Subject: A quadcopter for people who build their own payloads

We make specialist drone equipment and sell it through dealers to survey firms, universities and small developers. They want an open utility quadcopter that they can alter and repair themselves. Please design one. We expect to sell 100 a year.

Take-off mass is limited to 25 kg. It must use the battery that our dealers already stock: 52 V, 30 Ah, 11 kg, 236 mm wide, 97 mm high and 328 mm long without its handle, with a larger end cap, 244 x 99.5 mm and 35 mm long, a groove 13 mm high and 4.6 mm deep along each flank, and a sprung latch and a twelve-blade socket in a hump that stands 37.5 mm above the end cap. On that battery we want 27 minutes of hover without payload, and 5 kg left for payload. The pilot changes it outdoors, in gloves, without tools.

Payloads go on in three places, one underneath and one on each side, also without tools. Each place supplies 12 V at 1 A, CAN and Ethernet. The lower one must be rated for 8 kg, for customers who fly a smaller battery, and leave 300 mm down to the ground. In gusts we need a total thrust of at least 1.7 times the weight at 25 kg.

In flight it may be 1.7 m square over the blade tips. One person must be able to fold it, without tools, to 1.2 m square and 0.85 m high, so that it goes into a van.

It works in drizzle and dust, so we ask for IP53. A single-board computer with holes on 58 x 49 mm has to fit beside the autopilot.

Dealers do the repairs. Whatever breaks in a hard landing must come off with ordinary hand tools and be sold as a spare.

The retail price should be about 12,000 euros, which leaves 6,000 to build each one. Tooling for the whole machine may not exceed 5,000 euros.

---

**Thrust, and the mass it leaves**

At 25 kg the machine weighs 245 N, so 1.7 times that is 417 N, or 104 N a rotor. I choose a bought drive unit, with motor and speed controller in one pod, and a 600 mm folding propeller. It gives 116 N, and four give 464 N, or 1.9 times the weight. A 500 mm propeller would need about a fifth more power for the same thrust, because induced power goes with 1/diameter. A larger one asks for more torque, which is already short. The motor gives 1.6 N m continuously and 3.5 N m at peak. If full thrust takes the whole peak, hovering at 25 kg takes 3.5 x 61.3/116 = 1.85 N m. I note that as a heat problem.

The rotors stand 634 mm from the centre. Neighbouring shafts are then 897 mm apart, and the width over the blades is 897 + 600 = 1,497 mm.

The battery takes 11 kg. I budget 8.2 kg for everything else, 19.2 kg ready to fly.

**The battery decides the frame**

A battery dropped in from above would take the place of the electronics. Hung below, it would take the payload's. So it slides in from the rear, through a bay 240 x 100 mm between two 100 x 30 x 2 mm aluminium tubes. Printed rails 12.6 mm high run in its grooves, and its latch drops behind a hardened strike.

The bay's roof carries the arms. At the inner end of the hinge's nose, full thrust bends with 116 N x 0.443 m = 51 N m. A single 4 mm plate, in a strip as wide as the 42 mm hinge root, would see 51,400/112 = 459 MPa, beyond what 6061 stands. Two 1 mm decks, 41 mm apart between their mid-planes, see 1.25 kN each, one pulled and the other pushed, about 36 MPa between the screw holes. Crossed 40 mm square tubes hold them apart. The decks are laser-cut 5052 and the tubes sawn 6061. A riveted deck would have to be drilled off when it is bent, so M3 screws in rivet nuts hold them together.

The floor is a 4 mm 6061 plate on eight M5 screws. It carries battery, lower payload and legs. I take a 3 g landing on four legs, 184 N each. With the legs splayed by 21 degrees, the skid lies 155 mm outside the leg's root, so each socket takes 28 N m, and its two more loaded M4 screws about 0.5 kN each.

**Arms that fold without going slack**

Arms that fold downward have a level pin, and lift then works directly on the latch. I set the pin upright, so that lift has no moment about it. All four arms fold anticlockwise; folded in opposed pairs at one height, they would cross. Folded, with the blades laid back over the arms, the machine is 1.05 m square.

The arm is a stock carbon tube of 30 x 28 mm. At the mouth of its clamp it sees 116 N x 0.374 m on 639 mm³, or 68 MPa. Dog screws in two holes on one line of the tube set the rotor upright.

Lift still tries to open the joint's face at its lower edge. The fold pin and the latch hold it at mid-height, with about 1.4 kN each. A round face would tip on an edge 17.5 mm above them, and full thrust would ask 48 N m/17.5 mm = 2.75 kN, all that the two give. So root and sleeve each carry a horn that raises this edge to 26 mm. There full thrust asks 48 N m/26 mm = 1.85 kN, and 2.8 kN holds it with a factor of 1.5. A threaded collar could give that, but its force would depend on the pilot's grip. I use a lever that goes just past centre. It pulls through an eccentric pin, which the workshop sets with a 3 mm key and locks, and which later takes up wear. A sprung catch keeps the lever shut. Root, sleeve, lever and catch are milled from 6061, and the rubbing pins are hardened.

Connectors at the joint would have to carry 55 A and be mated at every unfolding. Instead, two power leads and a signal lead run through a 25 mm passage, and a loop in the cockpit pays out the 35 mm that folding draws.

**Ports that hold 8 kg and make contact**

A bayonet would twist across the electrical contacts, so payloads push straight in. A rim centres them, a rib admits them one way round, and a sprung bolt passes through an ear. At 1.9 g and a factor of 1.5, 8 kg pulls with about 224 N. The bolt's 3.5 mm waist, 14.8 mm from its support, sees 112 x 14.8/4.2 = 395 MPa, so the bolt is hardened 420 stainless, which yields above 1,000 MPa. Clip and payload ear are aluminium. Beside the eye, each 3.5 x 4 mm prong of the ear sees 112 x 4.75/8.2 + 112/14 = 73 MPa, and 6061 yields at 276. The spacer behind them can be printed, because four long M3 screws carry the pull past it into the floor. One 3.35 A converter feeds the three ports.

**A dry cockpit over an open bay**

The main board, autopilot and computer sit in a box on the upper deck, with foam strips, squeezed by a third, under box and lid. The satellite receiver stands on a tower beneath the lid, so the lid must be plastic. The power board lies between the decks in a walled, drained tray. Its plug floats with it on soft dampers and follows the battery. Four motors at 55 A draw 220 A; the fuse is 225 A, and plug, terminals and the two braids up to the main board are rated 250 A. The boards are to be varnished.

A mould for a box 312 mm square would eat the tooling money by itself. At 100 a year I print enclosure, lid, rear panel, carrier and other covers from nylon powder, which also gives me hoods, bosses and seal grooves without extra pieces.

**Putting together, taking apart**

Beams and walls get their rivet nuts and are screwed to the middle deck first, then the hinge roots are screwed on and the upper deck is screwed over them. Radio, beacon, tray and power board slide in between the decks afterwards, and come out the same way. The floor is screwed on, since it has to come off for the screws of middle deck, hinge roots and leg sockets. Landing gear and ports follow, then the electronics, arms, enclosure and lid, and last the camera, battery and propellers. Arm tubes, legs and skids are cut lengths in clamps; only the arm tubes have holes. For these a dealer needs hex keys, cutters for the leads' cable ties, and a 5.5 mm spanner for the nuts on the skid tees.

**Against the brief**

- Stock battery: met, it fits with 2 mm of room a side and 3 mm above, of which screw heads take 1.7.
- Thrust: met in short peaks, 1.9 times the weight at 25 kg, provided the battery gives 220 A; the client has yet to be asked for its peak current. Hovering at that mass exceeds the motor's continuous torque by about 16%; its temperature is to be tested. It needs a drive unit that gives at least 1.85 N m continuously, which will weigh more.
- 5 kg of payload with the stock battery: missed. The budget would leave 5.8 kg, but the pieces add up to an estimated 9.9 kg without battery, 20.9 kg ready to fly. That leaves 4.1 kg within 25 kg. Radars and a scanner under the nose would take another 0.5 kg with their bracket, so they are extras; the floor has the holes for them and the main board the sockets. The machine must still come down to 20.0 kg with those drives, and what else goes is to be worked out.
- 27 minutes: missed with any reserve. At an estimated 62 A, 30 Ah last 29 minutes, but only by emptying the battery; landing with a tenth left gives 26. At 20.0 kg, with 62 x (20/20.9)^1.5 = 58 A, it would give 28, if the 62 A are right for 20.9 kg; the current is to be measured in hover.
- Lower port, 8 kg: bolt and ear hold by calculation; a swinging payload is to be tested.
- Ground room: met, 378 mm below the port.
- Port supply: met, 1.1 A each, with CAN and Ethernet.
- Size in flight: met, 1.50 m. Folded: met, 1.05 m square and 745 mm high over the antennas.
- Folding, payloads and battery without tools: met; use in gloves is to be tested.
- Computer: met, its holes are on 58 x 49 mm.
- IP53: to be tested, with the heat in the closed cockpit.
- Repair: met for propellers, drives, arm tubes, landing gear and decks, with the tools named above. All are separate pieces or bought units, so they can be sold as spares. The hinges' pressed pins also need a punch.
- Build cost and tooling: not costed. Before release, suppliers' prices at 100 a year must be added up against the 6,000 and 5,000 euros. Sawn tube, sheet, stock carbon tube and mould-free printing serve it.

Two weak spots stay open. The joint has its factor of 1.5 only while the latch keeps its clamping force, so that must be measured and kept set. And the arms have no fuses of their own, so a shorted controller can take down the whole supply. Each arm needs one that carries 55 A and blows before the main fuse. It belongs on the main board, just before the drive's socket. At the two rear arms other sockets stand there, so the board has to be laid out anew. That saves the supply, not the flight: to stay level, the rotor opposite the dead one must idle, and the other two give 232 N against 245 N at 25 kg. So it must not fly over people, and coming down on three rotors is to be tested. At 25 kg the sum already predicts a fall, so it also needs a parachute, which isn't in the model yet and has to fit within the 20.0 kg.

Four things are still missing from the model that follows, and each holds up its release.

1. Pick the drives.
2. Fuse the arms.
3. Shed 0.9 kg, and whatever the drives, fuses and parachute add.
4. Add the parachute.

design.py (build123d, millimetres) builds the pieces and their assembly, and ends with product, the parts list, where each made piece names the folder of its shop programs. Its other words: bodies: what moves as one, the first standing still; joins: how the copies of a body hold; joints: a tree, each at 0 in the pose drawn; stops: copies that meet at the end of a range; springs: their two ends; cables: drawn only; order: each copy with the way it comes from, and how far; show: about six seconds of the product at work; yearly: how many are made in a year; spec: the ratings, loads, sizes and flows of such a product; drives: what moves each axis; tools: tool points with their payload; balances: it walks, flies, swims or balances. Part 1 of 4:

FILE: design.py
"""A 25 kg utility quadcopter with folding arms, a slide-in battery and three payload ports. The nose is +y."""

from functools import cache
from math import cos, radians, sin, tan

from build123d import *


# ---------------------------------------------------------------- sizes
# Heights count from the plane of the arms.
ARM_HEIGHT = 548
ARM_ANGLES = (45, 135, 225, 315)
ROTOR_RADIUS = 634
TUBE = 30
TUBE_SEAT = TUBE + 0.15  # it takes a stock carbon tube of 30 +-0.1
TUBE_WALL = 1
LEAD_IN = 0.5
M3_CLEAR, M4_CLEAR, M5_CLEAR = 3.4, 4.5, 5.5
M3_SINK = 6.72
CLINCH_HOLE = 4.2
RIVET_NUTS = {3: (5.1, 6.1, (-4, -9.5)), 5: (7, 8, (-4.5, -12))}  # thread: hole, head, ends of the thread
DAMPER_HOLE, DAMPER_D, DAMPER_SQUEEZE, BUSH_D, BUSH_FLANGE = 7, 9, 0.3, 4.2, (9, 0.5)
DISC_SPRING_T = 1.2

# Frame
PLATE, PLATE_CORNER = 300, 20
DECK_T, FLOOR_T = 1, 4
BEAM, BEAM_WALL, BEAM_END = 40, 1, 140
BEAM_NUTS = (35, 72, 110)
WALL_W, WALL_H, WALL_T = 30, 100, 2
WALL_X = (PLATE - WALL_W) / 2
WALL_NUTS = (-85, -50, 50, 85)
FLOOR_BOLT_X, FLOOR_BOLT_Y = 127, (-92, -50, 50, 92)  # inboard and close to the legs, whose moment they take
DECK_Z = BEAM / 2 + DECK_T
BAY_Z = -DECK_Z - WALL_H / 2
FLOOR_Z = -DECK_Z - WALL_H - FLOOR_T
SLOT_X, SLOT_Y, SLOT_W, SLOT_L, SLOT_R = 136, 15, 10, 16, 3.5
LEAD_HOLE_AT, LEAD_HOLE = 159, 19
ACCESS_HOLE = 8  # over each screw of the power board
BUS_WINDOW, BUS_WINDOW_Y = (60, 36), -84
SIDE_WINDOW = [(60, -35, 8), (121, -80, 10), (121, 80, 10), (60, 35, 8)]
END_WINDOW = [(33, 60, 8), (104, 135, 6), (-104, 135, 6), (-33, 60, 8)]
FLOOR_SLOT = (16, 10)
FLOOR_SINK, FLOOR_SUNK = 9.6, 0.3  # the heads lie below the face on which the battery slides
SPARE_PITCH, SPARE_EDGE = 40, 142.5
GUIDE_L, GUIDE_H, GUIDE_T, GUIDE_PLAY, GUIDE_RAMP = 280, 12.6, 6.4, 0.2, (12, 2.5)
GUIDE_SCREWS = (-120, 0, 120)
GUIDE_SEAT = 3
WEEP_HOLES, WEEP_D = [(-60, -145), (60, -145)], 3

# Arm hinge: x runs out along the arm from the face where root and sleeve meet
HINGE_AT = 219
ROOT_BACK, ROOT_FRONT, ROOT_W, NOSE_D = -78, -28, 42, 36
ROOT_SCREWS = [(x, y) for x in (-73, -49, -34) for y in (-16, 16)]
ROOT_THREAD, ROOT_DRILLED = 6.5, 8
ROOT_SHAFT = 24
SPIGOT_END, SPIGOT_PLAY, SPIGOT_R = -92, 0.3, 2  # it takes the shear of uneven thrust straight into the beam
SPIGOT_W = BEAM - 2 * BEAM_WALL - SPIGOT_PLAY
SPIGOT_SCREWS = [(-86, -11), (-86, 11)]
ROOT_WINDOW, ROOT_WINDOW_X = (34, 21), -53
PASSAGE, PASSAGE_CHAMFER = 25, 1
WEB_H, FORK_GAP = 13.8, 14
HORN_W, HORN_Z, HORN_IN, HORN_OUT = 30, (5, 26), 12, 16  # it raises the edge on which the joint tips, for a factor of 1.5 at full thrust
FOLD_SPRING = (10, 5.2, 1.1)  # as fitted, 650 N: it takes up the fork's end play, and its 1.5 N m of friction keep the arm folded
BIG_R, SMALL_R, FINE_R = 5.2, 3.2, 2.1  # inside corners
EAR_R = 5
FOLD_PIN, FOLD_PIN_D = (5, 24), 5
LEVER_PIN, HOOK_PIN, PIN_D = (-5, -26), (14, -26), 4
# The hook pin is an eccentric. It is turned until the lever, going past centre, takes up the pins' play and draws the joint's faces together with 1.4 kN, and is then locked.
ECCENTRIC_D, ECCENTRIC_THROW, JOURNALS, JOURNAL_PLAY, JOURNAL_SHORT = 6, 0.4, (5, 7), 0.04, 0.2
ECCENTRIC_KEY, ECCENTRIC_KEY_DEPTH, ECCENTRIC_THREAD, ECCENTRIC_DRILLED = 3, 3, 7, 9
LUG_FACE, LUG_OUT, LUG_PIN_D, LUG_PIN_L, LATCH_DRAW = 10, -30, 5, 12, 0.05
LUG_PIN = (HOOK_PIN[0] - (ECCENTRIC_D + LUG_PIN_D) / 2 + LATCH_DRAW, HOOK_PIN[1])
PIN_MOUTH, PIN_RECESS = 4.6, 7
PIN_PLAY, PIN_PRESS, CATCH_PLAY = 0.05, 0.02, 0.25
FOLD_RANGE, LEVER_RANGE = 90, 45
SLEEVE_L, SLEEVE_D, SLEEVE_STOP = 41, 35, 3
KNUCKLE_L, KNUCKLE_H = 20, 30
KEEPER = (21, 27, 35)  # back of the post, its front, tip of the lip
KEEPER_Y = -27
CLAMP_L, CLAMP_OUT, CLAMP_SCREW_Y, CLAMP_SCREWS = 16, 26, 22, (4, 12)
SLIT, SLIT_ROOT = 1.5, 8
SAW_R, SAW_AT = 31.5, (7.5, 35)  # run-out of the slit
LEVER_BACK, LEVER_STEP, LEVER_TIP = -10, (40, 45), 88
LEVER_OUT, LEVER_FLOOR, LEVER_IN = -33.5, -31.1, -21
LEVER_H, LEVER_TAIL_H, FORK_END = 24, 16, 38
CATCH_T, CATCH_GAP, CATCH_TRAVEL = 6, 6.2, 4
CATCH_NOSE, CATCH_TAIL = 31.8, 102
CATCH_FITTING = 3.5  # slid forward by this, the catch leaves its spring slack while the spring's pin goes in
CATCH_PINS = (49, 71)
CATCH_SPRING = {"wire": 0.5, "outer": 4, "active_coils": 12, "free_length": 18, "fitted_length": 15}
ARM_TUBE_L = 360
SLEEVE_CLOCK, POD_CLOCK = 16, -60  # dog screws in the tube's two holes set the rotor's axis upright
DOG_SCREW_L, DOG_D, DOG_L, DOG_HOLE = 8, 2.5, 2, 2.6  # ISO 4028 M4

# Drive and propeller: z is the shaft, x points away from the frame
POD_R, POD_BOTTOM, POD_SPLIT, POD_TOP = 36, -12.5, -4, 11.5
POD_NECK, POD_NECK_W, POD_MOUTH = -68, 44, -85
POD_SCREW = (-77, 20.5)
POD_RIBS, POD_RIB_X, POD_BOSS, POD_BOSS_R = (3.5, 6), (-66, -48), (-31, 23), 3.5
FIN_PITCH, FIN_GAP = 4.5, 2
STATOR_D, STATOR_H, STATOR_Z, TEETH, MAGNETS = 62, 18, 17, 24, 28
POST_D, SHAFT_D = 26, 10
BEARING_D, BEARING_W, BEARING_Z = 22, 6, (13, 33)  # 6900
BELL_D, BELL_BOTTOM, BELL_TOP = 68.5, 12.5, 45
BELL_GROOVES, BELL_GROOVE_W = (BELL_TOP - 6.5, BELL_TOP - 4), 0.8
FLUX_RING_T, BELL_SPIGOT_T = 1.25, 1.2  # the bell's skirt is a steel ring, which closes the magnets' flux
FLUX_RING_BORE, FLUX_RING_TOP = BELL_D - 2 * FLUX_RING_T, BELL_GROOVES[0] - BELL_GROOVE_W / 2
HUB_Z, HUB_D, HUB_FLOOR, HUB_TOP = 46, 37, 49, 59
CAP_D, CAP_T, HUB_BORE, HUB_CIRCLE = 42, 2.5, 10, 14
HUB_SCREWS = (30, 150, 210, 330)
BLADE_EYE, BLADE_NECK, BLADE_POST, BLADE_RANGE = 15, 13, 6, 75
# radius, chord, thickness, pitch angle, sweep, height
BLADE_ROWS = [(26, 12.5, 8.4, 0, 0, 54), (38, 21, 7.4, 15, 0, 54), (55, 36, 6.4, 23, 0, 54), (73, 46, 5.6, 22, 0, 54),
              (91, 49, 5, 20, 0, 54), (130, 46, 4.4, 14, 3, 54.5), (170, 41, 3.8, 11, 5.5, 55), (212, 35, 3.2, 9, 8, 55.5),
              (252, 29, 2.6, 7.5, 10, 56), (283, 24, 2.1, 6.5, 11, 56), (295, 21, 1.8, 6, 11.5, 56), (300, 13, 1.2, 6, 12, 56)]

# Landing gear
LEG_X, LEG_Y, LEG_SPLAY, LEG_L = 118, 121, 21, 400
SOCKET_W, SOCKET_BASE, SOCKET_L, SOCKET_STOP = 44, 18, 58, 14
SOCKET_SCREWS = [(a, b) for a in (-15, 15) for b in (-16, 16)]
SOCKET_THREAD, SOCKET_DRILLED = 8, 10
SKID_L, CUSHION_D, CUSHION_L, CUSHION_GRIP = 500, 40, 70, 1
LEG_DROP = ARM_HEIGHT + FLOOR_Z - CUSHION_D / 2
LEG_AXIS = LEG_DROP / cos(radians(LEG_SPLAY))
SKID_X = LEG_X + LEG_DROP * tan(radians(LEG_SPLAY))
TEE_D, TEE_L, TEE_H, TEE_LUG = 36, 110, 58, 11
TEE_SCREW_X, TEE_LEG_SCREWS, TEE_SKID_SCREW = 22, (45, 53), 46
SPINE_ROOT, SPINE_OUT, SPINE_T, TEE_PLAY, TEE_SLIT = 15, 21, 4, 0.3, 2.5

# Cockpit
BOX, BOX_CORNER, BOX_WALL = 312, 25, 2.5
SKIRT_Z, SHOULDER_Z, RIM_Z, RIM_UNDER = 17, 51, 55, 48
RIM_W, FLANGE_W, FLANGE_T = 7, 10.5, 3.5
SEAL_W, SEAL_H, SEAL_GROOVE, SEAL_INSET = 4, 4, 2.7, 4
DECK_SEAL, DECK_SEAL_H, DECK_SEAL_GROOVE = (6.4, 9.4), 3, 2
BOX_SCREWS = [(143, 62), (-143, 62), (143, -62), (-143, -62), (60, 143), (-60, 143)]
PANEL_SCREWS = [(93, -143), (-93, -143)]
BUTTON_X, BUTTON_Z, BUTTON_D = 73, 36, 19
NOSE_HOLE_Z, NOSE_HOLE = 34, 14
CANOPY_W, CANOPY_OUT, CANOPY_WALL, CANOPY_Z = 100, 16, 3, (22, 31, 40)  # drip edge, eaves, root
BUTTON_HOOD_W, BUTTON_HOOD_Z, BUTTON_HOOD_OUT = 52, (35, 50), 6
NOSE_HOOD_W, NOSE_HOOD_TOP, NOSE_HOOD_OUT = 36, 46, 10
SKIRT_GAP = (103, 97)  # half widths of the cut that clears the rear panel
HINGE_BOSS_R = 6.5
BOSS_R, LID_BOSS_R, INSERT_ROOM = 5.5, 4.5, 6
M25_INSERT, M3_INSERT, M4_INSERT = 3.5, 4, 5  # holes for heat-set inserts
ANTENNA_X, ANTENNA_Y, ANTENNA_H, ANTENNA_SEAT_R = 165, 88, 142, 10
STEM_D, STEM_L, STEM_FLAT, STEM_PLAY, STEM_SCREW_Z, STEM_SCREW_L = 8, 14, 3.2, 0.3, 44.5, 10  # the flat keeps the blade fore and aft, clear of the lid
STEM_ROUND, STEM_RAMP = 4.5, 1  # above the flat the stem is round, for the O-ring in its socket
O_RING, O_RING_GROOVE, O_RING_Z = (7.5, 2), (11.1, 2.6), RIM_Z - 3
COAX_WAY, COAX_MOUTH = 5, (151, 32)  # it passes the lead's MMCX plug
LID_H, LID_RIM, LID_TOP, LID_WALL, LID_FACET = 50, 7, 204, 2, 302
LID_RIB_T, LID_RIB_H = 1.6, 5
LID_AXIS_Y, LID_RANGE = 160, 110
LID_HINGE_X, LID_HINGE_W, LID_HINGE_PITCH, LID_HINGE_REACH, LID_HINGE_LEAF, LID_PAD_W = 95, 30, 18, 13, 25, 34
HOOK_Y, HOOK_Z, HOOK_L, HOOK_W, HOOK_T, HOOK_RANGE = -115, 36, 30, 10, 2, 90
HOOK_SHOULDER, HOOK_SHOULDER_L, HOOK_THREAD, HOOK_WASHER_T = 5, 4, 6, 2.5
HOOK_NOSE, HOOK_RAMP = 12, 1
PANEL_Y, PANEL_T, PANEL_W = -PLATE / 2, 4, 262
PANEL_SHOULDER, PANEL_TOP_X = (104, 13), 96
RECESS_X, RECESS_W, RECESS_Z, RECESS_WEB, RECESS_DEPTH = (68, 81), 11, (-11, 13), 2, 1.5
PANEL_STUDS, PANEL_STUD_D, PANEL_RIB, PANEL_LUG = [(x, z) for x in (70, 76) for z in (-3, 2)], 4.5, (2, 1), (6, 5, 3)
COLLAR = [(61, -20), (65, -20), (65, 3, 4), (50, 20), (45, 20), (61, 1.5, 2)]
COLLAR_OUT, LATCH_WINDOW, LATCH_WINDOW_Z, PANEL_POST = 18, (30, 16), 15, 9
STRIKE_Z, STRIKE_X, STRIKE_SCREW_Z, STRIKE_EAR, STRIKE_T = (8, 11), 22, 14.5, 5, 3
PANEL_HANGERS = [(x, PANEL_SCREWS[0][1]) for x in (-STRIKE_X, STRIKE_X)]  # they lead the battery's pull into the deck
BOOT, BOOT_R, BOOT_T = (92, 27), 11, 5
BOOT_W = 4.5  # a narrow band of soft foam, which pushes the pack back with about 20 N
BOOT_SEAT = 1.5  # it stands proud, so that the pack squeezes the boot by a third
PLUG_W, PLUG_H, PLUG_Z, BLADES, BLADE_PITCH = 77, 13, -5.9, 12, 5.6
PILOT_PINS, PILOT_PIN_D, PILOT_PIN_L = (-35.5, 35.5), 4, 15  # they find the pack before the blades do
PLUG_SCREWS, PLUG_THREAD = [(x, -141) for x in PILOT_PINS], 5  # they keep the pack's push off the solder
PLUG_FLOAT = 1.2  # the power board floats on four dampers, and its plug follows the pack
SOCKET_PLAY = 0.3  # what the pack's sprung contacts give; its guides bear first

# Battery
PACK_W, PACK_H, PACK_END = 236, 97, 143
PACK_CAP_W, PACK_FACE, HUMP_FACE, PACK_TRAVEL = 244, -185, -159, 300
PACK_LATCH_LIFT, BARB, BARB_PLAY = 4, 3, 0.5
PACK_GROOVE = (GUIDE_T + GUIDE_PLAY - (WALL_X - WALL_W / 2 - PACK_W / 2), GUIDE_H + 2 * GUIDE_PLAY)

# Boards
BOARD_T, PIN_PITCH = 1.6, 2.54
PACK_VOLTS, HOVER_AMPS = 52, 62
POWER_Z, MAIN_Z = -14, 32
MAIN_TOP = MAIN_Z + BOARD_T
POWER_OUTLINE = [(-85, -147, 2), (85, -147, 2), (85, -124, 2), (42, -81, 2), (-42, -81, 2), (-85, -124, 2)]
POWER_SCREWS, POWER_PAD = [(78, -140), (-78, -140), (38, -88), (-38, -88)], 1.5
MAIN_OUTLINE = [(34, -62, 3), (58, -86, 3), (126, -18, 3), (126, 18, 3), (18, 126, 3), (-18, 126, 3), (-105, 39, 3), (-105, -39, 3), (-58, -86, 3), (-34, -62, 3)]
MAIN_SCREWS = [(48, -66), (-48, -66), (106, 22), (0, 104)]
CARRIER_OUTLINE = [(33, -66, 4), (58, -91, 5), (130, -19, 5), (130, 19, 5), (19, 130, 5), (-19, 130, 5), (-130, 19, 5), (-130, -19, 5), (-58, -91, 5), (-33, -66, 4)]
CARRIER_FEET = [(80, 0), (-80, 0), (0, 92), (0, -48)]
CARRIER_PAD, CARRIER_SEAT, FENCE_H, FENCE_T = 2, 3, 17, 2.5
CARRIER_RING, CARRIER_BAR_W, CARRIER_BAR_H, CARRIER_POST_R = 8, 5, 5.5, 4.2
CARRIER_BARS_X, CARRIER_BARS_Y, CARRIER_CROSS_BARS = 29.5, 24.5, (98, -48)
PLUG_GAP, TIE_HOLE, TIE_PLACES, NOSE_TIES = 24, 4, (30, 40, 50, 60, 70), (-8, 0, 8)
BUS_GAP, JACK_GAP = ((-48, 48), (-90, -55)), ((-131, -105), (-30, 30))
TRAY_OUTLINE = [(88, -149.7), (88, -122.7, 4), (27.3, -62, 4), (-27.3, -62, 4), (-88, -122.7, 4), (-88, -149.7)]
TRAY_FLOOR, TRAY_RIB, TRAY_WALL, TRAY_H, TRAY_SEAL = 1.5, (80, 1.4, 1.2), 1.8, 37.9, 3
BUS_X, BUS_W, BUS_T, BUS_R = 17, 15, 2, 5
BUS_LOW_Y, BUS_RISE_Y, BUS_HIGH_Y, BUS_END, TERMINAL_W, TERMINAL_H = -90, -73, -52, 7.5, 13, 8
DIVIDER_L, DIVIDER_T, DIVIDER_Z, DIVIDER_FOOT, DIVIDER_SCREW = 34, 3, (-22, 26), (14, 13), (0, -108)
TERMINAL_ROOM = TERMINAL_W + 2  # a terminal block is bare and live, so no other net comes into this square
FUSE_AT = (0, -118)
XT60_AT, XT60, XT60_PITCH, XT60_PINS_AT = 94, (16, 16, 8.4), 7.2, 86.6
PILOT_Y, PILOT_BOARD, PILOT_RISE = -12, (70, 56), 11
PILOT_POSTS = [(x, y) for x in (-30, 30) for y in (-23, 23)]
AUTOPILOT_Y, AUTOPILOT_HOLES = -3, [(x, y) for x in (-18, 18) for y in (-18, 18)]
STACK_Y, STACK_PINS = 23.5, 16
COMPUTER_AT, COMPUTER_RISE = (-71.5, 0), 16
COMPUTER_HOLES = [(x, y) for x in (-29, 29) for y in (-24.5, 24.5)]  # Raspberry Pi pattern, 58 x 49
SWITCH_AT, BACKUP_AT, MODULE_W, SWITCH_PINS, BACKUP_PINS = (76, 31), (0, 62), 30, 13, 11
CONVERTERS_AT = [(58, -28), (78, -8)]
FLIGHT_CONVERTER_AT = (-61, 0)  # under the computer
TOWER_Y, TOWER_W, TOWER_H, TOWER_FOOT = 62, 76, 52, 4
TOWER_WALL, TOWER_ARCH_W, TOWER_KNEE, TOWER_TOE = 3, 10, 25, 24
TOWER_DECK, TOWER_DECK_Z, TOWER_HOLE, TOWER_HOLE_PITCH, TOWER_POST_PITCH = (38, 48), 37, 13, (17, 23), (16, 42)
TOWER_FEET = [(x, y) for x in (-29, 29) for y in (-19.5, 19.5)]
RECEIVER_SCREWS = [(-14, 0), (14, 0)]
RADIO_AT, RADIO_SCREWS = (100, 0), [(-15, -28), (15, 28)]
BEACON_AT, BEACON_SCREWS = (-100, 0), [(-10, -12), (10, 12)]
# Keyed signal sockets: x, y
MAIN_SOCKETS = {"drive 1": (54, 79), "drive 2": (-54, 79), "drive 3": (-79, -54), "drive 4": (79, -54),
                "right port": (112, 8), "bottom port": (108, -17), "radio": (119, -4.5), "left port": (-90, -38), "beacon": (-92, 40),
                "forward radar": (0, 118), "scanner": (22, 108), "altimeter": (-22, 108), "receiver": (0, 27),
                "power board": (-50, -52), "button": (50, -54), "computer": (-58, 42)}
POWER_SOCKET = (-52, -104)
SOCKET_H = 6
LOOP_AT, LOOP_R = (143, 54), 14
# Leads in the grommets of the cockpit: x, y, diameter
MEMBRANE = 0.6
ARM_LEADS = [(-2, 2.4, 4), (-2, -2.4, 4), (3, 0, 2.5)]
SLOT_LEADS = {"Left rear grommet": [(0, 0, 3.5)], "Left front grommet": [(0, 0, 2.5)],
              "Right rear grommet": [(1.8, -3, 3.5), (0, 3, 3.5), (-2.6, -3, 1.8)], "Right front grommet": [(0, -3, 3.5), (0, 4, 1.8)]}

# Payload ports: z points out of the port, x along its bolt
PORT_W, PORT_L, PORT_R, PORT_WALL = 50, 45, 6, 2.8
PORT_SCREWS = [(x, y) for x in (-15, 15) for y in (-15, 15)]
PORT_LEAD_HOLE = 12
PORT_POST, PORT_POST_PITCH, LEDGE_W, LEDGE_H, PORT_NOTCH = 11.5, 34.5, 8, 9, (8, 14)
CLIP_W, CLIP_H, CLIP_T, CLIP_R = 44, 16, 3, 4
CLIP_Z = PORT_L - CLIP_H
CLIP_ROOM = CLIP_W - 2 * CLIP_T
CLIP_KEY_R = 2.5  # a rib that lets a payload in one way round only
GASKET_W, GASKET_T, GASKET_SEAT = 2, 1.5, 1
BOLT_Z, BOLT_D, BOLT_L, BOLT_HEAD, BOLT_WAIST, BOLT_TRAVEL = 37.5, 6, 66, 8, 3.5, 7
BOLT_PLAY, BOLT_GROOVE, BOLT_CONE, E_CLIP_T = 0.12, 4, 2, 0.7
BOLT_SPRING = {"wire": 0.6, "outer": 8, "active_coils": 5, "free_length": 20, "fitted_length": 14}
E_CLIPS = (BOLT_SPRING["fitted_length"] - CLIP_ROOM / 2, CLIP_ROOM / 2 - E_CLIP_T)
EAR_T, EAR_W, EAR_L, EAR_PLAY, EAR_THROAT, EAR_FLARE = 4, 13, 11.5, 2, 4.2, 60
PLUG_RIM_H, PLUG_RIM_T, PLUG_LEAD_IN, PLUG_RIM_GAP = 9.5, 2.5, 1.5, 11
ADAPTER_PLAY, COVER_PLAY, COVER_EYE = 0.15, 0.7, 6.5
PINS_Y, PINS_WINDOW, PADS_Z, PINS_STROKE = 10, (17, 7), 36, 1.2  # a payload's pads press the spring pins in by that stroke
PORT_BOARD, PORT_BOARD_Z, PORT_BOARD_SCREW, PORT_SOCKET_Y = (22, 40), 22, 16.5, -2
COVER_T, ADAPTER_W, ADAPTER_T, ADAPTER_SCREW_Z = 3, 46, 8, 5
COVER_GRIP = 3  # it stands out fore and aft, for finger and thumb
PADS, PADS_PLAY, ADAPTER_POCKET = (13.6, 5.2, 1.6), 0.2, (30, 38)

# Gimbal: heights count from the underside of the camera adapter
GIMBAL_Z = FLOOR_Z - PORT_L - ADAPTER_T
GIMBAL_BASE_Z, CAMERA_Z = -24, -62
GIMBAL_AHEAD, GIMBAL_PAN = 180, 180
DAMPERS = [(x, y) for x in (-23, 23) for y in (-14, 14)]

# Holes for the sensors under the nose, which are extras
SHELF_SCREWS = [(58, 72), (-58, 72), (58, 142.5), (-58, 142.5)]

UP = (Align.CENTER, Align.CENTER, Align.MIN)
DOWN = (Align.CENTER, Align.CENTER, Align.MAX)


# ---------------------------------------------------------------- shared sketches
def outline(corners):
    """A closed outline through corners (x, y), or (x, y, radius) where they are rounded."""
    if sum(a[0] * b[1] - a[1] * b[0] for a, b in zip(corners, corners[1:] + corners[:1])) < 0:
        corners = corners[::-1]
    with BuildSketch() as sketch:
        Polygon(*[corner[:2] for corner in corners], align=None)
        for x, y, *radius in corners:
            if radius:
                fillet(sketch.vertices().sort_by_distance((x, y, 0))[0], radius[0])
    return sketch.sketch


def both_ways(half):
    """Corners on the +x side, followed by their mirror images."""
    return half + [(-x, *rest) for x, *rest in reversed(half)]


def octagon(width, corner, inset=0, radius=2):
    """A square with cut corners, set in all round."""
    side = width / 2 - inset
    cut = side - corner + inset * (2 - 2 ** 0.5)
    return outline(both_ways([(cut, -side, radius), (side, -cut, radius), (side, cut, radius), (cut, side, radius)]))


def block(x, y, z):
    """A box between pairs of coordinates."""
    return Solid.make_box(abs(x[1] - x[0]), abs(y[1] - y[0]), abs(z[1] - z[0]), Plane((min(x), min(y), min(z))))


def across(x):
    """The sketch plane (y, z) at x; it looks along +x."""
    return Plane.YZ.offset(x)


def facing(y):
    """The sketch plane (x, z) at y; it looks along -y."""
    return Plane.XZ.offset(-y)


def turned(angle, x, y=0):
    """A point of an arm's frame in the frame of the plates."""
    return x * cos(radians(angle)) - y * sin(radians(angle)), x * sin(radians(angle)) + y * cos(radians(angle))


def shifted(points, x=0, y=0):
    return [(a + x, b + y) for a, b in points]


ROOT_TOP_SCREWS = [turned(angle, HINGE_AT + x, y) for angle in ARM_ANGLES for x, y in ROOT_SCREWS + SPIGOT_SCREWS]
ROOT_BAY_SCREWS = [(x, y) for x, y in ROOT_TOP_SCREWS if abs(x) < WALL_X - WALL_W / 2 - 4]
ROOT_WALL_SCREWS = [(x, y) for x, y in ROOT_TOP_SCREWS if abs(x) > WALL_X - WALL_W / 2 + 6]
BEAM_SCREWS = shifted(SPIGOT_SCREWS, HINGE_AT)
DECK_SCREWS = [turned(angle, at) for angle in ARM_ANGLES for at in BEAM_NUTS]
WALL_SCREWS = [(x, y) for x in (-WALL_X, WALL_X) for y in WALL_NUTS]
FLOOR_BOLTS = [(x, y) for x in (-FLOOR_BOLT_X, FLOOR_BOLT_X) for y in FLOOR_BOLT_Y]
SLOTS = [(x, y) for x in (-SLOT_X, SLOT_X) for y in (-SLOT_Y, SLOT_Y)]
LEGS = [(LEG_X, LEG_Y), (LEG_X, -LEG_Y), (-LEG_X, LEG_Y), (-LEG_X, -LEG_Y)]
FLOOR_SCREWS = [point for x, y in LEGS for point in shifted(SOCKET_SCREWS, x, y)]
DECK_NUTS = BOX_SCREWS + CARRIER_FEET + [DIVIDER_SCREW]
BAY_MODULE_SCREWS = shifted(RADIO_SCREWS, *RADIO_AT) + shifted(BEACON_SCREWS, *BEACON_AT)
WALL_ROOT_SCREWS = [(x - WALL_X, y) for x, y in ROOT_WALL_SCREWS if x > 0]
PILOT_SCREWS = shifted(AUTOPILOT_HOLES, y=AUTOPILOT_Y)
CARRIER_POSTS = MAIN_SCREWS + shifted(PILOT_POSTS, y=PILOT_Y) + shifted(TOWER_FEET, y=TOWER_Y)
COMPUTER_POSTS = shifted(COMPUTER_HOLES, *COMPUTER_AT)
STRIKE_SCREWS = [(-STRIKE_X, STRIKE_SCREW_Z), (STRIKE_X, STRIKE_SCREW_Z)]
XT60_PINS = [turned(angle, XT60_PINS_AT, side * XT60_PITCH / 2) for angle in ARM_ANGLES for side in (-1, 1)]
PORT_BOARD_SCREWS = [(0, -PORT_BOARD_SCREW), (0, PORT_BOARD_SCREW)]


# ---------------------------------------------------------------- frame
def make_upper_plate():
    with BuildPart() as plate:
        with BuildSketch():
            add(octagon(PLATE, PLATE_CORNER))
            with Locations(*SLOTS):
                RectangleRounded(SLOT_W, SLOT_L, SLOT_R, mode=Mode.SUBTRACT)
            with Locations((0, BUS_WINDOW_Y)):
                RectangleRounded(*BUS_WINDOW, 5, mode=Mode.SUBTRACT)
            with PolarLocations(LEAD_HOLE_AT, 4, ARM_ANGLES[0]):
                Circle(LEAD_HOLE / 2, mode=Mode.SUBTRACT)
            for points, size in ((ROOT_TOP_SCREWS + PANEL_SCREWS + PANEL_HANGERS + DECK_SCREWS, M3_CLEAR), (DECK_NUTS, CLINCH_HOLE),
                                 (POWER_SCREWS, ACCESS_HOLE)):
                with Locations(*points):
                    Circle(size / 2, mode=Mode.SUBTRACT)
        extrude(amount=DECK_T)
    return plate.part


def make_middle_plate():
    with BuildPart() as plate:
        with BuildSketch():
            add(octagon(PLATE, PLATE_CORNER))
            with Locations(*SLOTS):
                RectangleRounded(SLOT_W, SLOT_L, SLOT_R, mode=Mode.SUBTRACT)
            screws = ROOT_BAY_SCREWS + ROOT_WALL_SCREWS + PANEL_SCREWS + BAY_MODULE_SCREWS + DECK_SCREWS + WALL_SCREWS
            for points, size in ((screws, M3_CLEAR), (POWER_SCREWS, CLINCH_HOLE), (WEEP_HOLES, WEEP_D)):
                with Locations(*points):
                    Circle(size / 2, mode=Mode.SUBTRACT)
        extrude(amount=DECK_T)
    return plate.part


def lower_plate_blank():
    """The X web, with spare holes for attachments round the bottom port."""
    with BuildSketch() as sketch:
        add(octagon(PLATE, PLATE_CORNER))
        with PolarLocations(0, 2):
            add(outline(SIDE_WINDOW), mode=Mode.SUBTRACT)
            add(outline(END_WINDOW), mode=Mode.SUBTRACT)
        with Locations(*SLOTS):
            RectangleRounded(SLOT_W, SLOT_L, SLOT_R, mode=Mode.SUBTRACT)
        RectangleRounded(*FLOOR_SLOT, 2, mode=Mode.SUBTRACT)
        with Locations(*FLOOR_BOLTS):
            Circle(M5_CLEAR / 2, mode=Mode.SUBTRACT)
        with Locations(*GridLocations(SPARE_PITCH, SPARE_PITCH, 3, 3), (0, SPARE_EDGE), (0, -SPARE_EDGE)):
            Circle(M4_CLEAR / 2, mode=Mode.SUBTRACT)
    return sketch.sketch


def make_lower_plate():
    # as wide as the decks, so that its slots and screws meet those of the walls
    with BuildPart() as plate:
        extrude(lower_plate_blank(), FLOOR_T)
        with Locations(Pos(Z=FLOOR_T)):
            with Locations(*FLOOR_SCREWS):
                CounterSinkHole(M4_CLEAR / 2, FLOOR_SINK / 2, counter_sink_angle=90)
            with Locations(*PORT_SCREWS, *SHELF_SCREWS):
                Hole(3 / 2)
    return plate.part


def beam(start, *sides):
    """A tube with holes to these sides of the centre: plain for the spigot's screws, sunk for the decks' rivet nuts."""
    with BuildPart() as tube:
        with BuildSketch(across(start)):
            Rectangle(BEAM, BEAM)
            Rectangle(BEAM - 2 * BEAM_WALL, BEAM - 2 * BEAM_WALL, mode=Mode.SUBTRACT)
        extrude(amount=BEAM_END - start)
        with Locations(*[(side * x, y) for side in sides for x, y in BEAM_SCREWS]):
            Hole(M3_CLEAR / 2)
        with Locations(Pos(Z=BEAM / 2), Rot(X=180) * Pos(Z=BEAM / 2)):
            with Locations(*[(side * x, 0) for side in sides for x in BEAM_NUTS]):
                CounterSinkHole(RIVET_NUTS[3][0] / 2, RIVET_NUTS[3][1] / 2, 2 * BEAM_WALL, 90)
    return tube.part


def make_long_beam():
    return beam(-BEAM_END, -1, 1)


def make_short_beam():
    return beam(BEAM / 2, 1)


def make_battery_wall():
    with BuildPart() as wall:
        with BuildSketch(facing(PLATE / 2)):
            Rectangle(WALL_W, WALL_H)
            Rectangle(WALL_W - 2 * WALL_T, WALL_H - 2 * WALL_T, mode=Mode.SUBTRACT)
        extrude(amount=PLATE)
        with BuildSketch():
            with Locations((SLOT_X - WALL_X, SLOT_Y), (SLOT_X - WALL_X, -SLOT_Y)):
                RectangleRounded(SLOT_W, SLOT_L, SLOT_R)
            with Locations(*WALL_ROOT_SCREWS):
                Circle(M3_CLEAR / 2)
        extrude(amount=WALL_H, both=True, mode=Mode.SUBTRACT)
        with Locations(*[(0, y, WALL_H / 2) for y in WALL_NUTS]):
            CounterSinkHole(RIVET_NUTS[3][0] / 2, RIVET_NUTS[3][1] / 2, 2 * WALL_T, 90)
        with Locations(*[Plane((FLOOR_BOLT_X - WALL_X, y, -WALL_H / 2), z_dir=(0, 0, -1)) for y in FLOOR_BOLT_Y]):
            CounterSinkHole(RIVET_NUTS[5][0] / 2, RIVET_NUTS[5][1] / 2, 2 * WALL_T, 90)
        with Locations(*WALL_ROOT_SCREWS):  # the root's screws and their driver pass from below
            Cylinder(7 / 2, WALL_H, align=DOWN, mode=Mode.SUBTRACT)
        with Locations(across(WALL_W / 2)):
            Hole(PORT_LEAD_HOLE / 2, 2 * WALL_T)
        with Locations(*[across(WALL_W / 2) * Pos(screw) for screw in PORT_SCREWS], *[Plane((-WALL_W / 2, y, 0), z_dir=(-1, 0, 0)) for y in GUIDE_SCREWS]):
            CounterSinkHole(RIVET_NUTS[3][0] / 2, RIVET_NUTS[3][1] / 2, 2 * WALL_T, 90)
    return wall.part


def make_battery_guide():
    """Its ends are wedges both ways, which lead the pack's groove on."""
    end, (ramp, drop) = GUIDE_L / 2, GUIDE_RAMP
    with BuildPart() as guide:
        with BuildSketch():
            add(outline(both_ways([(end - ramp, -GUIDE_H / 2), (end, drop - GUIDE_H / 2), (end, GUIDE_H / 2 - drop), (end - ramp, GUIDE_H / 2)])))
        extrude(amount=GUIDE_T)
        with BuildSketch(Plane.XZ):
            add(outline(both_ways([(end, 0), (end, GUIDE_T - drop), (end - ramp, GUIDE_T)])))
        extrude(amount=GUIDE_H, both=True, mode=Mode.INTERSECT)
        with Locations(*[(x, 0, GUIDE_T) for x in GUIDE_SCREWS]):
            CounterBoreHole(M3_CLEAR / 2, 3.3, GUIDE_T - GUIDE_SEAT)
    return guide.part


# ---------------------------------------------------------------- arm hinge
def webbed_circle(diameter, left, right, knuckle=False):
    """End view of a round fitting, with a web that stands out to each side."""
    with BuildSketch() as sketch:
        Circle(diameter / 2)
        with Locations(((right - left) / 2, 0)):
            Rectangle(left + right, WEB_H)
        if knuckle:
            Rectangle(right, KNUCKLE_H, align=(Align.MIN, Align.CENTER))
        roots = [v for v in sketch.vertices() if abs(Vector(v).length - diameter / 2) < 0.001 and abs(v.Y) > 1]
        fillet(roots, BIG_R)
    return sketch.sketch


def root_plan():
    half, nose = ROOT_W / 2, NOSE_D / 2
    lever_ear = LEVER_PIN[1] - EAR_R
    flank = LEVER_PIN[0] - EAR_R * tan(radians(LEVER_RANGE / 2))  # the open lever lies against this flank
    inner, outer, tip = FOLD_PIN[1] - EAR_R, FOLD_PIN[1] + EAR_R, FOLD_PIN[0] + EAR_R
    return outline([(SPIGOT_END, -half), (ROOT_FRONT, -half), (ROOT_FRONT + 3, -nose, BIG_R), (flank + lever_ear + nose, -nose, BIG_R),
                    (flank, lever_ear, EAR_R - 0.1), (0, lever_ear, EAR_R), (0, inner), (tip, inner, EAR_R - 0.01), (tip, outer, EAR_R - 0.01),
                    (-2, outer), (-2 - outer + nose, nose, BIG_R), (ROOT_FRONT + 3, nose, BIG_R), (ROOT_FRONT, half), (SPIGOT_END, half)])


def nose_section():
    return webbed_circle(NOSE_D, 33, 31)


def spigot_section():
    return rounded_rectangle(SPIGOT_W, SPIGOT_W, SPIGOT_R)


def make_hinge_root():
    with BuildPart() as root:
        add(block((ROOT_BACK, ROOT_FRONT), (-ROOT_W / 2, ROOT_W / 2), (-BEAM / 2, BEAM / 2)))
        extrude(across(ROOT_FRONT) * nose_section(), 2 * EAR_R - ROOT_FRONT + 1)
        add(block((-HORN_IN, 1), (-HORN_W / 2, HORN_W / 2), HORN_Z))
        extrude(root_plan(), BEAM, both=True, mode=Mode.INTERSECT)
        extrude(across(SPIGOT_END) * spigot_section(), ROOT_BACK - SPIGOT_END)
        chamfer(root.faces().sort_by(Axis.X)[0].edges(), LEAD_IN)
        with Locations(across(0)):
            CounterSinkHole(PASSAGE / 2, PASSAGE / 2 + PASSAGE_CHAMFER, counter_sink_angle=90)
        with BuildSketch(Plane.XZ):
            with Locations((ROOT_WINDOW_X, 0)):
                RectangleRounded(*ROOT_WINDOW, BIG_R)
        extrude(amount=ROOT_W, both=True, mode=Mode.SUBTRACT)
        for point, size in (((LEAD_HOLE_AT - HINGE_AT, 0), ROOT_SHAFT), (FOLD_PIN, FOLD_PIN_D + PIN_PLAY), (LEVER_PIN, PIN_D + PIN_PLAY)):
            with Locations(point):
                Hole(size / 2)
        with Locations(Pos(Z=BEAM / 2), Rot(X=180) * Pos(Z=BEAM / 2)):
            with Locations(*ROOT_SCREWS, *SPIGOT_SCREWS):
                CounterBoreHole(2.5 / 2, 3 / 2, ROOT_THREAD, ROOT_DRILLED)
    return root.part


def clamp_cuts(length, stop):
    """Bore, slits and screw holes of a tube clamp whose mouth lies at x = length."""
    with BuildPart() as cuts:
        with Locations(across(stop)):
            Cylinder(TUBE_SEAT / 2, length, align=UP)
            Cylinder(PASSAGE / 2, 2 * length)
        with Locations(across(length)):
            Cone(TUBE_SEAT / 2 - LEAD_IN, TUBE_SEAT / 2 + LEAD_IN, 2 * LEAD_IN, align=DOWN)
        with Locations((length + SAW_AT[0], SAW_AT[1])):
            Cylinder(SAW_R, SLIT)
        add(block((length - CLAMP_L - SLIT, length - CLAMP_L), (SLIT_ROOT, CLAMP_OUT + 1), (-SLEEVE_D, SLEEVE_D)))
        with Locations(*[(length - x, CLAMP_SCREW_Y) for x in CLAMP_SCREWS]):
            Cylinder(M3_CLEAR / 2, WEB_H, align=UP)
            Cylinder(3 / 2, WEB_H, align=DOWN)
    return cuts.part


def sleeve_plan():
    side, outer = SLEEVE_D / 2, FOLD_PIN[1] + EAR_R
    back, front, lip = KEEPER
    return outline([(0, -24), (3, LUG_OUT), (LUG_FACE, LUG_OUT, 1), (LUG_FACE, -side, SMALL_R), (back, -side, SMALL_R), (back, LEVER_FLOOR, 2),
                    (lip - 3, LEVER_FLOOR), (lip, KEEPER_Y - 1), (lip, KEEPER_Y), (front, KEEPER_Y, SMALL_R), (front, -side, SMALL_R),
                    (SLEEVE_L, -side), (SLEEVE_L, CLAMP_OUT, 1), (SLEEVE_L - CLAMP_L - 3, CLAMP_OUT, SMALL_R), (SLEEVE_L - CLAMP_L - 6, outer),
                    (0, outer, EAR_R)])


def sleeve_sections():
    """End views at the knuckle and at the clamp."""
    return webbed_circle(SLEEVE_D, 33, 31, knuckle=True), webbed_circle(SLEEVE_D, 33, 31)


def knuckle_slot():
    """End view of the gap that takes the root's ear, with the fold spring on top; its blind end is the stop of the folded arm."""
    floor, low, high = SLEEVE_D / 2 - 0.5, -WEB_H / 2, WEB_H / 2 + FOLD_SPRING[2]
    return outline([(floor, low, FINE_R), (36, low), (36, high), (floor, high, FINE_R)])


def make_hinge_sleeve():
    knuckle, clamp = sleeve_sections()
    with BuildPart() as sleeve:
        extrude(across(0) * knuckle, KNUCKLE_L)
        extrude(across(KNUCKLE_L) * clamp, SLEEVE_L - KNUCKLE_L)
        add(block((-1, HORN_OUT), (-HORN_W / 2, HORN_W / 2), HORN_Z))
        extrude(sleeve_plan(), SLEEVE_D, both=True, mode=Mode.INTERSECT)
        extrude(across(0) * knuckle_slot(), FOLD_PIN[0] + EAR_R + PIN_PLAY, mode=Mode.SUBTRACT)
        add(clamp_cuts(SLEEVE_L, SLEEVE_STOP), mode=Mode.SUBTRACT)
        with Locations(Plane((0, 0, 0), z_dir=(-1, 0, 0))):
            CounterSinkHole(PASSAGE / 2, PASSAGE / 2 + PASSAGE_CHAMFER, SLEEVE_STOP, 90)
        with Locations(FOLD_PIN):
            Hole((FOLD_PIN_D - PIN_PRESS) / 2)
        with Locations(LUG_PIN):  # the hardened pin stands 1 proud of the lug's face
            Cylinder((LUG_PIN_D - PIN_PRESS) / 2, WEB_H, mode=Mode.SUBTRACT)
        with Locations(Plane((SLEEVE_CLOCK, 0, 0), z_dir=(0, 1, 0))):
            Cylinder(4 / 2, SLEEVE_D, align=UP, mode=Mode.SUBTRACT)
    return sleeve.part


def stepped_strip(start, step, end, wide, narrow, radius):
    """A strip along x that narrows between the two values of step."""
    half = [(start, wide / 2), (step[0], wide / 2, radius), (step[1], narrow / 2, radius), (end, narrow / 2)]
    return outline(half + [(x, -z, *rest) for x, z, *rest in reversed(half)])


def lever_side():
    return stepped_strip(LEVER_BACK, LEVER_STEP, LEVER_TIP, LEVER_H, LEVER_TAIL_H, SMALL_R)


def lever_channel():
    half = [(LEVER_BACK - 8, FORK_GAP / 2), (FORK_END, FORK_GAP / 2, FINE_R), (FORK_END, CATCH_GAP / 2), (LEVER_TIP + 8, CATCH_GAP / 2)]
    return outline(half + [(x, -z, *rest) for x, z, *rest in reversed(half)])


# Pressed pins: x, y, the lever's top there, the mouth of the hole
LEVER_PINS = [(*LEVER_PIN, LEVER_H / 2, PIN_RECESS)] + [(x, HOOK_PIN[1], LEVER_TAIL_H / 2, mouth) for x, mouth in zip(CATCH_PINS, (PIN_MOUTH, PIN_RECESS))]


def make_latch_lever():
    with BuildPart() as lever:
        extrude(facing(LEVER_IN) * lever_side(), LEVER_IN - LEVER_OUT)
        extrude(facing(LEVER_IN) * lever_channel(), LEVER_IN - LEVER_FLOOR, mode=Mode.SUBTRACT)
        for x, y, top, mouth in LEVER_PINS:
            with Locations((x, y, top)):
                CounterSinkHole((PIN_D - PIN_PRESS) / 2, mouth / 2, counter_sink_angle=90)
        with Locations(HOOK_PIN):
            for journal, half in zip(JOURNALS, (DOWN, UP)):
                Cylinder((journal + JOURNAL_PLAY) / 2, LEVER_H, align=half, mode=Mode.SUBTRACT)
    return lever.part


def make_hook_pin():
    """An eccentric between two journals. A key turns it from above; a screw from below draws its shoulder onto the lever's cheek."""
    low, top = JOURNAL_SHORT - LEVER_H / 2, LEVER_H / 2
    with BuildPart() as pin:
        with Locations(Pos(Z=low)):
            Cylinder(JOURNALS[0] / 2, -low, align=UP)
        with Locations(Pos(Y=ECCENTRIC_THROW)):
            Cylinder(ECCENTRIC_D / 2, FORK_GAP)
        with Locations(Pos(Z=top)):
            Cylinder(JOURNALS[1] / 2, top - FORK_GAP / 2, align=DOWN)
        ends = pin.edges().filter_by(GeomType.CIRCLE).sort_by(Axis.Z)
        chamfer([ends[0], ends[-1]], 0.3)
        with Locations(Plane((0, 0, low), z_dir=(0, 0, -1))):
            CounterBoreHole(2.5 / 2, 3 / 2, ECCENTRIC_THREAD, ECCENTRIC_DRILLED)
        with BuildSketch(Plane.XY.offset(top)):
            RegularPolygon(ECCENTRIC_KEY / 2, 6, major_radius=False)
        extrude(amount=-ECCENTRIC_KEY_DEPTH, mode=Mode.SUBTRACT)
        with Locations(Pos(Z=top)):
            Hole(ECCENTRIC_KEY / 2, ECCENTRIC_KEY_DEPTH + 1)
    return pin.part


CATCH_SEAT = CATCH_PINS[1] - PIN_D / 2 - CATCH_SPRING["fitted_length"]


def catch_plan():
    """A bolt with a bevelled nose and a thumb grip; one slot limits its travel, the other houses its spring."""
    outer, nose, line, grip = LEVER_FLOOR + 0.1, KEEPER_Y + CATCH_PLAY, HOOK_PIN[1], LEVER_TIP + CATCH_FITTING + 1
    with BuildSketch() as sketch:
        add(outline([(CATCH_NOSE, nose), (FORK_END, nose, FINE_R), (FORK_END, outer), (grip, outer, FINE_R), (grip + 4, outer - 4),
                     (CATCH_TAIL, outer - 4, 2), (CATCH_TAIL, LEVER_IN, 2), (CATCH_NOSE + 4.9, LEVER_IN), (CATCH_NOSE, nose + 1)]))
        for start, end in ((CATCH_PINS[0] - CATCH_TRAVEL + 0.1, CATCH_PINS[0] - 0.1), (CATCH_SEAT + 0.6, CATCH_PINS[1] + CATCH_FITTING)):
            with Locations(((start + end) / 2, line)):
                SlotCenterToCenter(end - start, PIN_D + 0.2, mode=Mode.SUBTRACT)
    return sketch.sketch


def make_latch_catch():
    with BuildPart() as catch:
        extrude(catch_plan(), CATCH_T / 2, both=True)
    return catch.part


def make_catch_spring():
    return make_sleeve(CATCH_SPRING["outer"], CATCH_SPRING["outer"] - 2 * CATCH_SPRING["wire"], CATCH_SPRING["fitted_length"])


def make_carbon_tube(length):
    return make_sleeve(TUBE, TUBE - 2 * TUBE_WALL, length)


def make_arm_tube():
    """Its two holes lie on one line, for the dog screws of sleeve and pod."""
    with BuildPart() as tube:
        add(make_carbon_tube(ARM_TUBE_L))
        with Locations(*[Plane((TUBE / 2, 0, x - SLEEVE_STOP), z_dir=(1, 0, 0)) for x in (SLEEVE_CLOCK, ROTOR_RADIUS + POD_CLOCK - HINGE_AT)]):
            Hole(DOG_HOLE / 2, 2 * TUBE_WALL)
    return tube.part


# ---------------------------------------------------------------- drive and propeller
def pod_plan():
    with BuildSketch() as sketch:
        Circle(POD_R)
        add(outline([(POD_NECK, -POD_NECK_W / 2, 3), (0, -POD_NECK_W / 2), (0, POD_NECK_W / 2), (POD_NECK, POD_NECK_W / 2, 3)]))
        fillet([v for v in sketch.vertices() if abs(Vector(v).length - POD_R) < 0.001 and v.X < 0], 30)
    return sketch.sketch

def pod_socket():
    with BuildPart() as socket:
        with BuildSketch(across(POD_MOUTH)):
            RegularPolygon(SLEEVE_D / 2, 8, major_radius=False, rotation=22.5)
        extrude(amount=-POD_MOUTH - POD_R + 1)
        chamfer(socket.faces().sort_by(Axis.X)[0].edges(), 1)
    return socket.part


def make_drive_pod():
    tube_end = HINGE_AT + SLEEVE_STOP + ARM_TUBE_L - ROTOR_RADIUS
    with BuildPart() as pod:
        extrude(Pos(Z=POD_SPLIT) * pod_plan(), POD_TOP - POD_SPLIT - 4)
        with Locations(Pos(Z=POD_SPLIT)):
            Cylinder(POD_R, POD_TOP - POD_SPLIT, align=UP)
        chamfer(pod.edges().group_by(Axis.Z)[-1], 1)
        add(pod_socket())
        with Locations((POD_SCREW[0], 0)):
            Box(11, 2 * POD_SCREW[1] + 8, 12)
        for z in POD_RIBS:  # ribs along the neck, and the bosses of the heat sink's screws
            add(block(POD_RIB_X, (-POD_NECK_W / 2 - 1, POD_NECK_W / 2 + 1), (z - 0.6, z + 0.6)))
        with Locations(*[(POD_BOSS[0], way * POD_BOSS[1], POD_SPLIT) for way in (-1, 1)]):
            Cylinder(POD_BOSS_R, POD_TOP - POD_SPLIT - 1.5, align=UP)
        Cylinder(POST_D / 2, BEARING_Z[1] + BEARING_W, align=UP)
        with Locations(Pos(Z=POD_SPLIT)):  # room for the controller
            Cylinder(POD_R - 4, 12.5, align=UP, mode=Mode.SUBTRACT)
        Hole(BEARING_D / 2 - 1.5)
        with Locations(Pos(Z=BEARING_Z[0] + BEARING_W)):
            Cylinder(BEARING_D / 2, 12, align=DOWN, mode=Mode.SUBTRACT)
        with Locations(Pos(Z=BEARING_Z[1])):
            Cylinder(BEARING_D / 2, BEARING_W, align=UP, mode=Mode.SUBTRACT)
        with Locations(across(tube_end)):
            Cylinder(TUBE_SEAT / 2, 40, align=DOWN, mode=Mode.SUBTRACT)
        with Locations(Plane((POD_CLOCK, 0, 0), z_dir=(0, 1, 0))):
            Cylinder(4 / 2, POD_NECK_W, align=UP, mode=Mode.SUBTRACT)
        add(block((tube_end, -POD_R + 8), (-9, 9), (POD_SPLIT, 6)), mode=Mode.SUBTRACT)
        add(block((POD_MOUTH, POD_NECK), (-30, 30), (-0.6, 0.6)), mode=Mode.SUBTRACT)
        with Locations(POD_SCREW, (POD_SCREW[0], -POD_SCREW[1])):
            Cylinder(M3_CLEAR / 2, 7, align=UP, mode=Mode.SUBTRACT)
            Cylinder(3 / 2, 7, align=DOWN, mode=Mode.SUBTRACT)
    return pod.part


def make_drive_heat_sink():
    with BuildPart() as sink:
        extrude(Pos(Z=POD_BOTTOM) * pod_plan(), POD_SPLIT - POD_BOTTOM)
        add(pod_socket(), mode=Mode.SUBTRACT)
        with Locations(((POD_NECK + POD_R) / 2, 0, POD_BOTTOM)):
            with GridLocations(FIN_PITCH, 0, 22, 1):
                Box(FIN_GAP, 2 * POD_R, 6.5, align=UP, mode=Mode.SUBTRACT)
    return sink.part


def make_drive_lamp():
    with BuildPart() as lamp:
        with BuildSketch(Plane.XZ):
            add(outline([(POD_R, -11), (43, -11), (44, -9), (44, -3), (43.3, -2), (44, -1), (44, 1), (43.3, 2), (44, 3), (44, 6), (39, 10), (POD_R, 10)]))
        revolve(axis=Axis.Z)
        add(block((0, 45), (-19, 19), (-12, 12)), mode=Mode.INTERSECT)
    return lamp.part


def make_drive_controller():
    with BuildPart() as board:
        with Locations(Pos(Z=POD_SPLIT + 2)):
            Cylinder(POD_R - 6, BOARD_T, align=UP)
            with GridLocations(14, 16, 3, 2):
                Box(10, 11, 2, align=DOWN)
            with Locations((8, 17, BOARD_T + 3.9), (8, -17, BOARD_T + 3.9)):
                Cylinder(4, 20, rotation=(0, 90, 0))
            Box(9, 9, BOARD_T + 1.4, align=UP)
    return board.part


def make_drive_stator():
    with BuildPart() as stator:
        with BuildSketch():
            Circle(STATOR_D / 2)
            Circle(STATOR_D / 2 - 1.4, mode=Mode.SUBTRACT)
            with PolarLocations(STATOR_D / 2, TEETH, 180 / TEETH):
                Rectangle(5, 1.6, mode=Mode.SUBTRACT)
            with PolarLocations(23.5, TEETH):
                Rectangle(13, 2.6)
            Circle(18)
            Circle(POST_D / 2, mode=Mode.SUBTRACT)
        extrude(amount=STATOR_H)
    return stator.part


def make_drive_winding():
    with BuildPart() as winding:
        with BuildSketch(across(20)):
            with Locations((0, STATOR_H / 2)):
                RectangleRounded(5, STATOR_H + 4, 2)
                Rectangle(2.6, STATOR_H, mode=Mode.SUBTRACT)
        coil = extrude(amount=9, mode=Mode.PRIVATE)
        with PolarLocations(0, TEETH):
            add(coil)
        with Locations(Pos(Z=-1.5)):  # the ring that links the coils
            add(make_sleeve(42, 38, 1))
    return winding.part


def make_drive_magnets():
    with BuildPart() as magnets:
        with BuildSketch():
            Circle(FLUX_RING_BORE / 2)
            Circle(STATOR_D / 2 + 0.4, mode=Mode.SUBTRACT)
            with PolarLocations(STATOR_D / 2, MAGNETS):
                Rectangle(3.2, 1.2, mode=Mode.SUBTRACT)
        extrude(amount=STATOR_H)
    return magnets.part


def make_drive_flux_ring():
    return make_sleeve(BELL_D, FLUX_RING_BORE, FLUX_RING_TOP - BELL_BOTTOM)


def make_drive_bell():
    """Its spigot reaches into the flux ring, down to the magnets."""
    rim, shaft, seat = BELL_D / 2, SHAFT_D / 2, BEARING_Z[1] + BEARING_W
    spigot, inside, foot = FLUX_RING_BORE / 2, FLUX_RING_BORE / 2 - BELL_SPIGOT_T, STATOR_Z + STATOR_H
    with BuildPart() as bell:
        with BuildSketch(Plane.XZ):
            add(outline([(0, 10), (shaft, 10), (shaft, BEARING_Z[0] - 1), (shaft - 0.5, BEARING_Z[0] - 1), (shaft - 0.5, BEARING_Z[0]), (shaft, BEARING_Z[0]),
                         (shaft, seat), (6.5, seat), (6.5, seat + 1), (18, seat + 1), (20, BELL_TOP - 3), (inside, BELL_TOP - 3), (inside, foot), (spigot, foot),
                         (spigot, FLUX_RING_TOP), (rim, FLUX_RING_TOP), (rim, BELL_TOP - 1.5), (rim - 1.5, BELL_TOP), (HUB_D / 2, BELL_TOP), (HUB_D / 2, HUB_Z),
                         (shaft, HUB_Z), (shaft, HUB_FLOOR - 0.5), (shaft - 0.5, HUB_FLOOR), (0, HUB_FLOOR)]))
            with Locations(*[(rim, z) for z in BELL_GROOVES]):
                Rectangle(BELL_GROOVE_W, BELL_GROOVE_W, mode=Mode.SUBTRACT)
        revolve(axis=Axis.Z)
        with Locations(*[(*turned(angle, HUB_CIRCLE), HUB_Z) for angle in HUB_SCREWS]):
            Hole(3 / 2, 8)
    return bell.part


def make_propeller_hub():
    """The flanks of its two pockets stop the folded blades."""
    with BuildSketch() as pocket:
        Circle(BLADE_EYE / 2 + 0.2)
        for angle in (-BLADE_RANGE, 0, BLADE_RANGE):
            Rectangle(BLADE_NECK, HUB_D, align=(Align.CENTER, Align.MIN), rotation=angle)
        Circle(BLADE_POST / 2, mode=Mode.SUBTRACT)
    with BuildPart() as hub:
        with Locations(Pos(Z=HUB_Z)):
            Cylinder(HUB_D / 2, HUB_TOP - HUB_Z, align=UP)
        with BuildSketch(Plane.XY.offset(HUB_FLOOR)):
            with Locations(Pos(Y=HUB_CIRCLE), Rot(Z=180) * Pos(Y=HUB_CIRCLE)):
                add(pocket.sketch)
        extrude(amount=HUB_TOP, mode=Mode.SUBTRACT)
        with Locations(Pos(Z=HUB_TOP)):
            Hole(HUB_BORE / 2)
        with Locations(*[(*turned(angle, HUB_CIRCLE), HUB_TOP) for angle in HUB_SCREWS]):
            Hole(M3_CLEAR / 2)
        with Locations((0, HUB_CIRCLE, HUB_TOP), (0, -HUB_CIRCLE, HUB_TOP)):
            Hole(3 / 2, 9)
    return hub.part


def make_propeller_cap():
    with BuildPart() as cap:
        Cylinder(CAP_D / 2, CAP_T, align=UP)
        chamfer(cap.edges().sort_by(Axis.Z)[-1], 0.6)
        Hole(HUB_BORE / 2)
        with Locations(Pos(Z=CAP_T)):
            with PolarLocations(HUB_CIRCLE, 6, HUB_SCREWS[0]):
                CounterSinkHole(M3_CLEAR / 2, M3_SINK / 2, counter_sink_angle=90)
    return cap.part


def aerofoil(chord, thickness):
    """A cambered section with its leading edge toward -x."""
    back = [(0.5, 0), (0.25, 0.34), (-0.1, 0.55), (-0.38, 0.42), (-0.5, 0), (-0.38, -0.36), (-0.1, -0.45), (0.25, -0.3), (0.5, -0.12)]
    with BuildSketch() as section:
        with BuildLine():
            skin = Spline(*[(x * chord, y * thickness) for x, y in back])
            Line(skin @ 1, skin @ 0)
        make_face()
    return section.sketch


@cache
def make_anticlockwise_blade():
    """It points along +y from its pivot."""
    sections = [facing(radius - HUB_CIRCLE) * Pos(-sweep, height) * Rot(Z=-pitch) * aerofoil(chord, thickness)
                for radius, chord, thickness, pitch, sweep, height in BLADE_ROWS]
    with BuildPart() as blade:
        loft(sections)
        with BuildSketch(Plane.XY.offset(HUB_FLOOR + 0.03)):
            Circle(BLADE_EYE / 2)
            Rectangle(BLADE_NECK, BLADE_ROWS[0][0] - HUB_CIRCLE + 0.5, align=(Align.CENTER, Align.MIN))
            Circle(BLADE_POST / 2 + 0.05, mode=Mode.SUBTRACT)
        extrude(amount=HUB_TOP - HUB_FLOOR - 0.03)
    return blade.part


def make_clockwise_blade():
    with BuildPart() as blade:
        add(make_anticlockwise_blade().mirror(Plane.YZ))
    return blade.part


# ---------------------------------------------------------------- landing gear
def socket_plan():
    """x runs down the leg from the lower plate, y outward."""
    half, side, slope = SOCKET_W / 2, SLEEVE_D / 2, SOCKET_W / 2 * tan(radians(LEG_SPLAY))
    lug = SOCKET_L - CLAMP_L - SLIT
    return outline([(-slope, -half, 1), (SOCKET_L, -half), (SOCKET_L, CLAMP_OUT, 1), (lug, CLAMP_OUT), (lug - CLAMP_OUT + side, side, BIG_R),
                    (SOCKET_BASE + half - side, side, BIG_R), (SOCKET_BASE, half), (slope, half)])


def socket_section():
    return webbed_circle(SLEEVE_D, 0, CLAMP_OUT + 2)


SOCKET_FACE = Plane((0, 0, 0), (0, 0, 1), (-cos(radians(LEG_SPLAY)), sin(radians(LEG_SPLAY)), 0))


def make_leg_socket():
    with BuildPart() as socket:
        add(block((-SOCKET_BASE, SOCKET_BASE), (-SOCKET_W / 2, SOCKET_W / 2), (-SOCKET_W / 2, SOCKET_W / 2)))
        extrude(across(SOCKET_BASE) * socket_section(), SOCKET_L - SOCKET_BASE)
        extrude(socket_plan(), SOCKET_W, both=True, mode=Mode.INTERSECT)
        add(clamp_cuts(SOCKET_L, SOCKET_STOP), mode=Mode.SUBTRACT)
        with Locations(SOCKET_FACE):
            with Locations(*[(b, a) for a, b in SOCKET_SCREWS]):
                CounterBoreHole(3.3 / 2, 4 / 2, SOCKET_THREAD, SOCKET_DRILLED)
    return socket.part
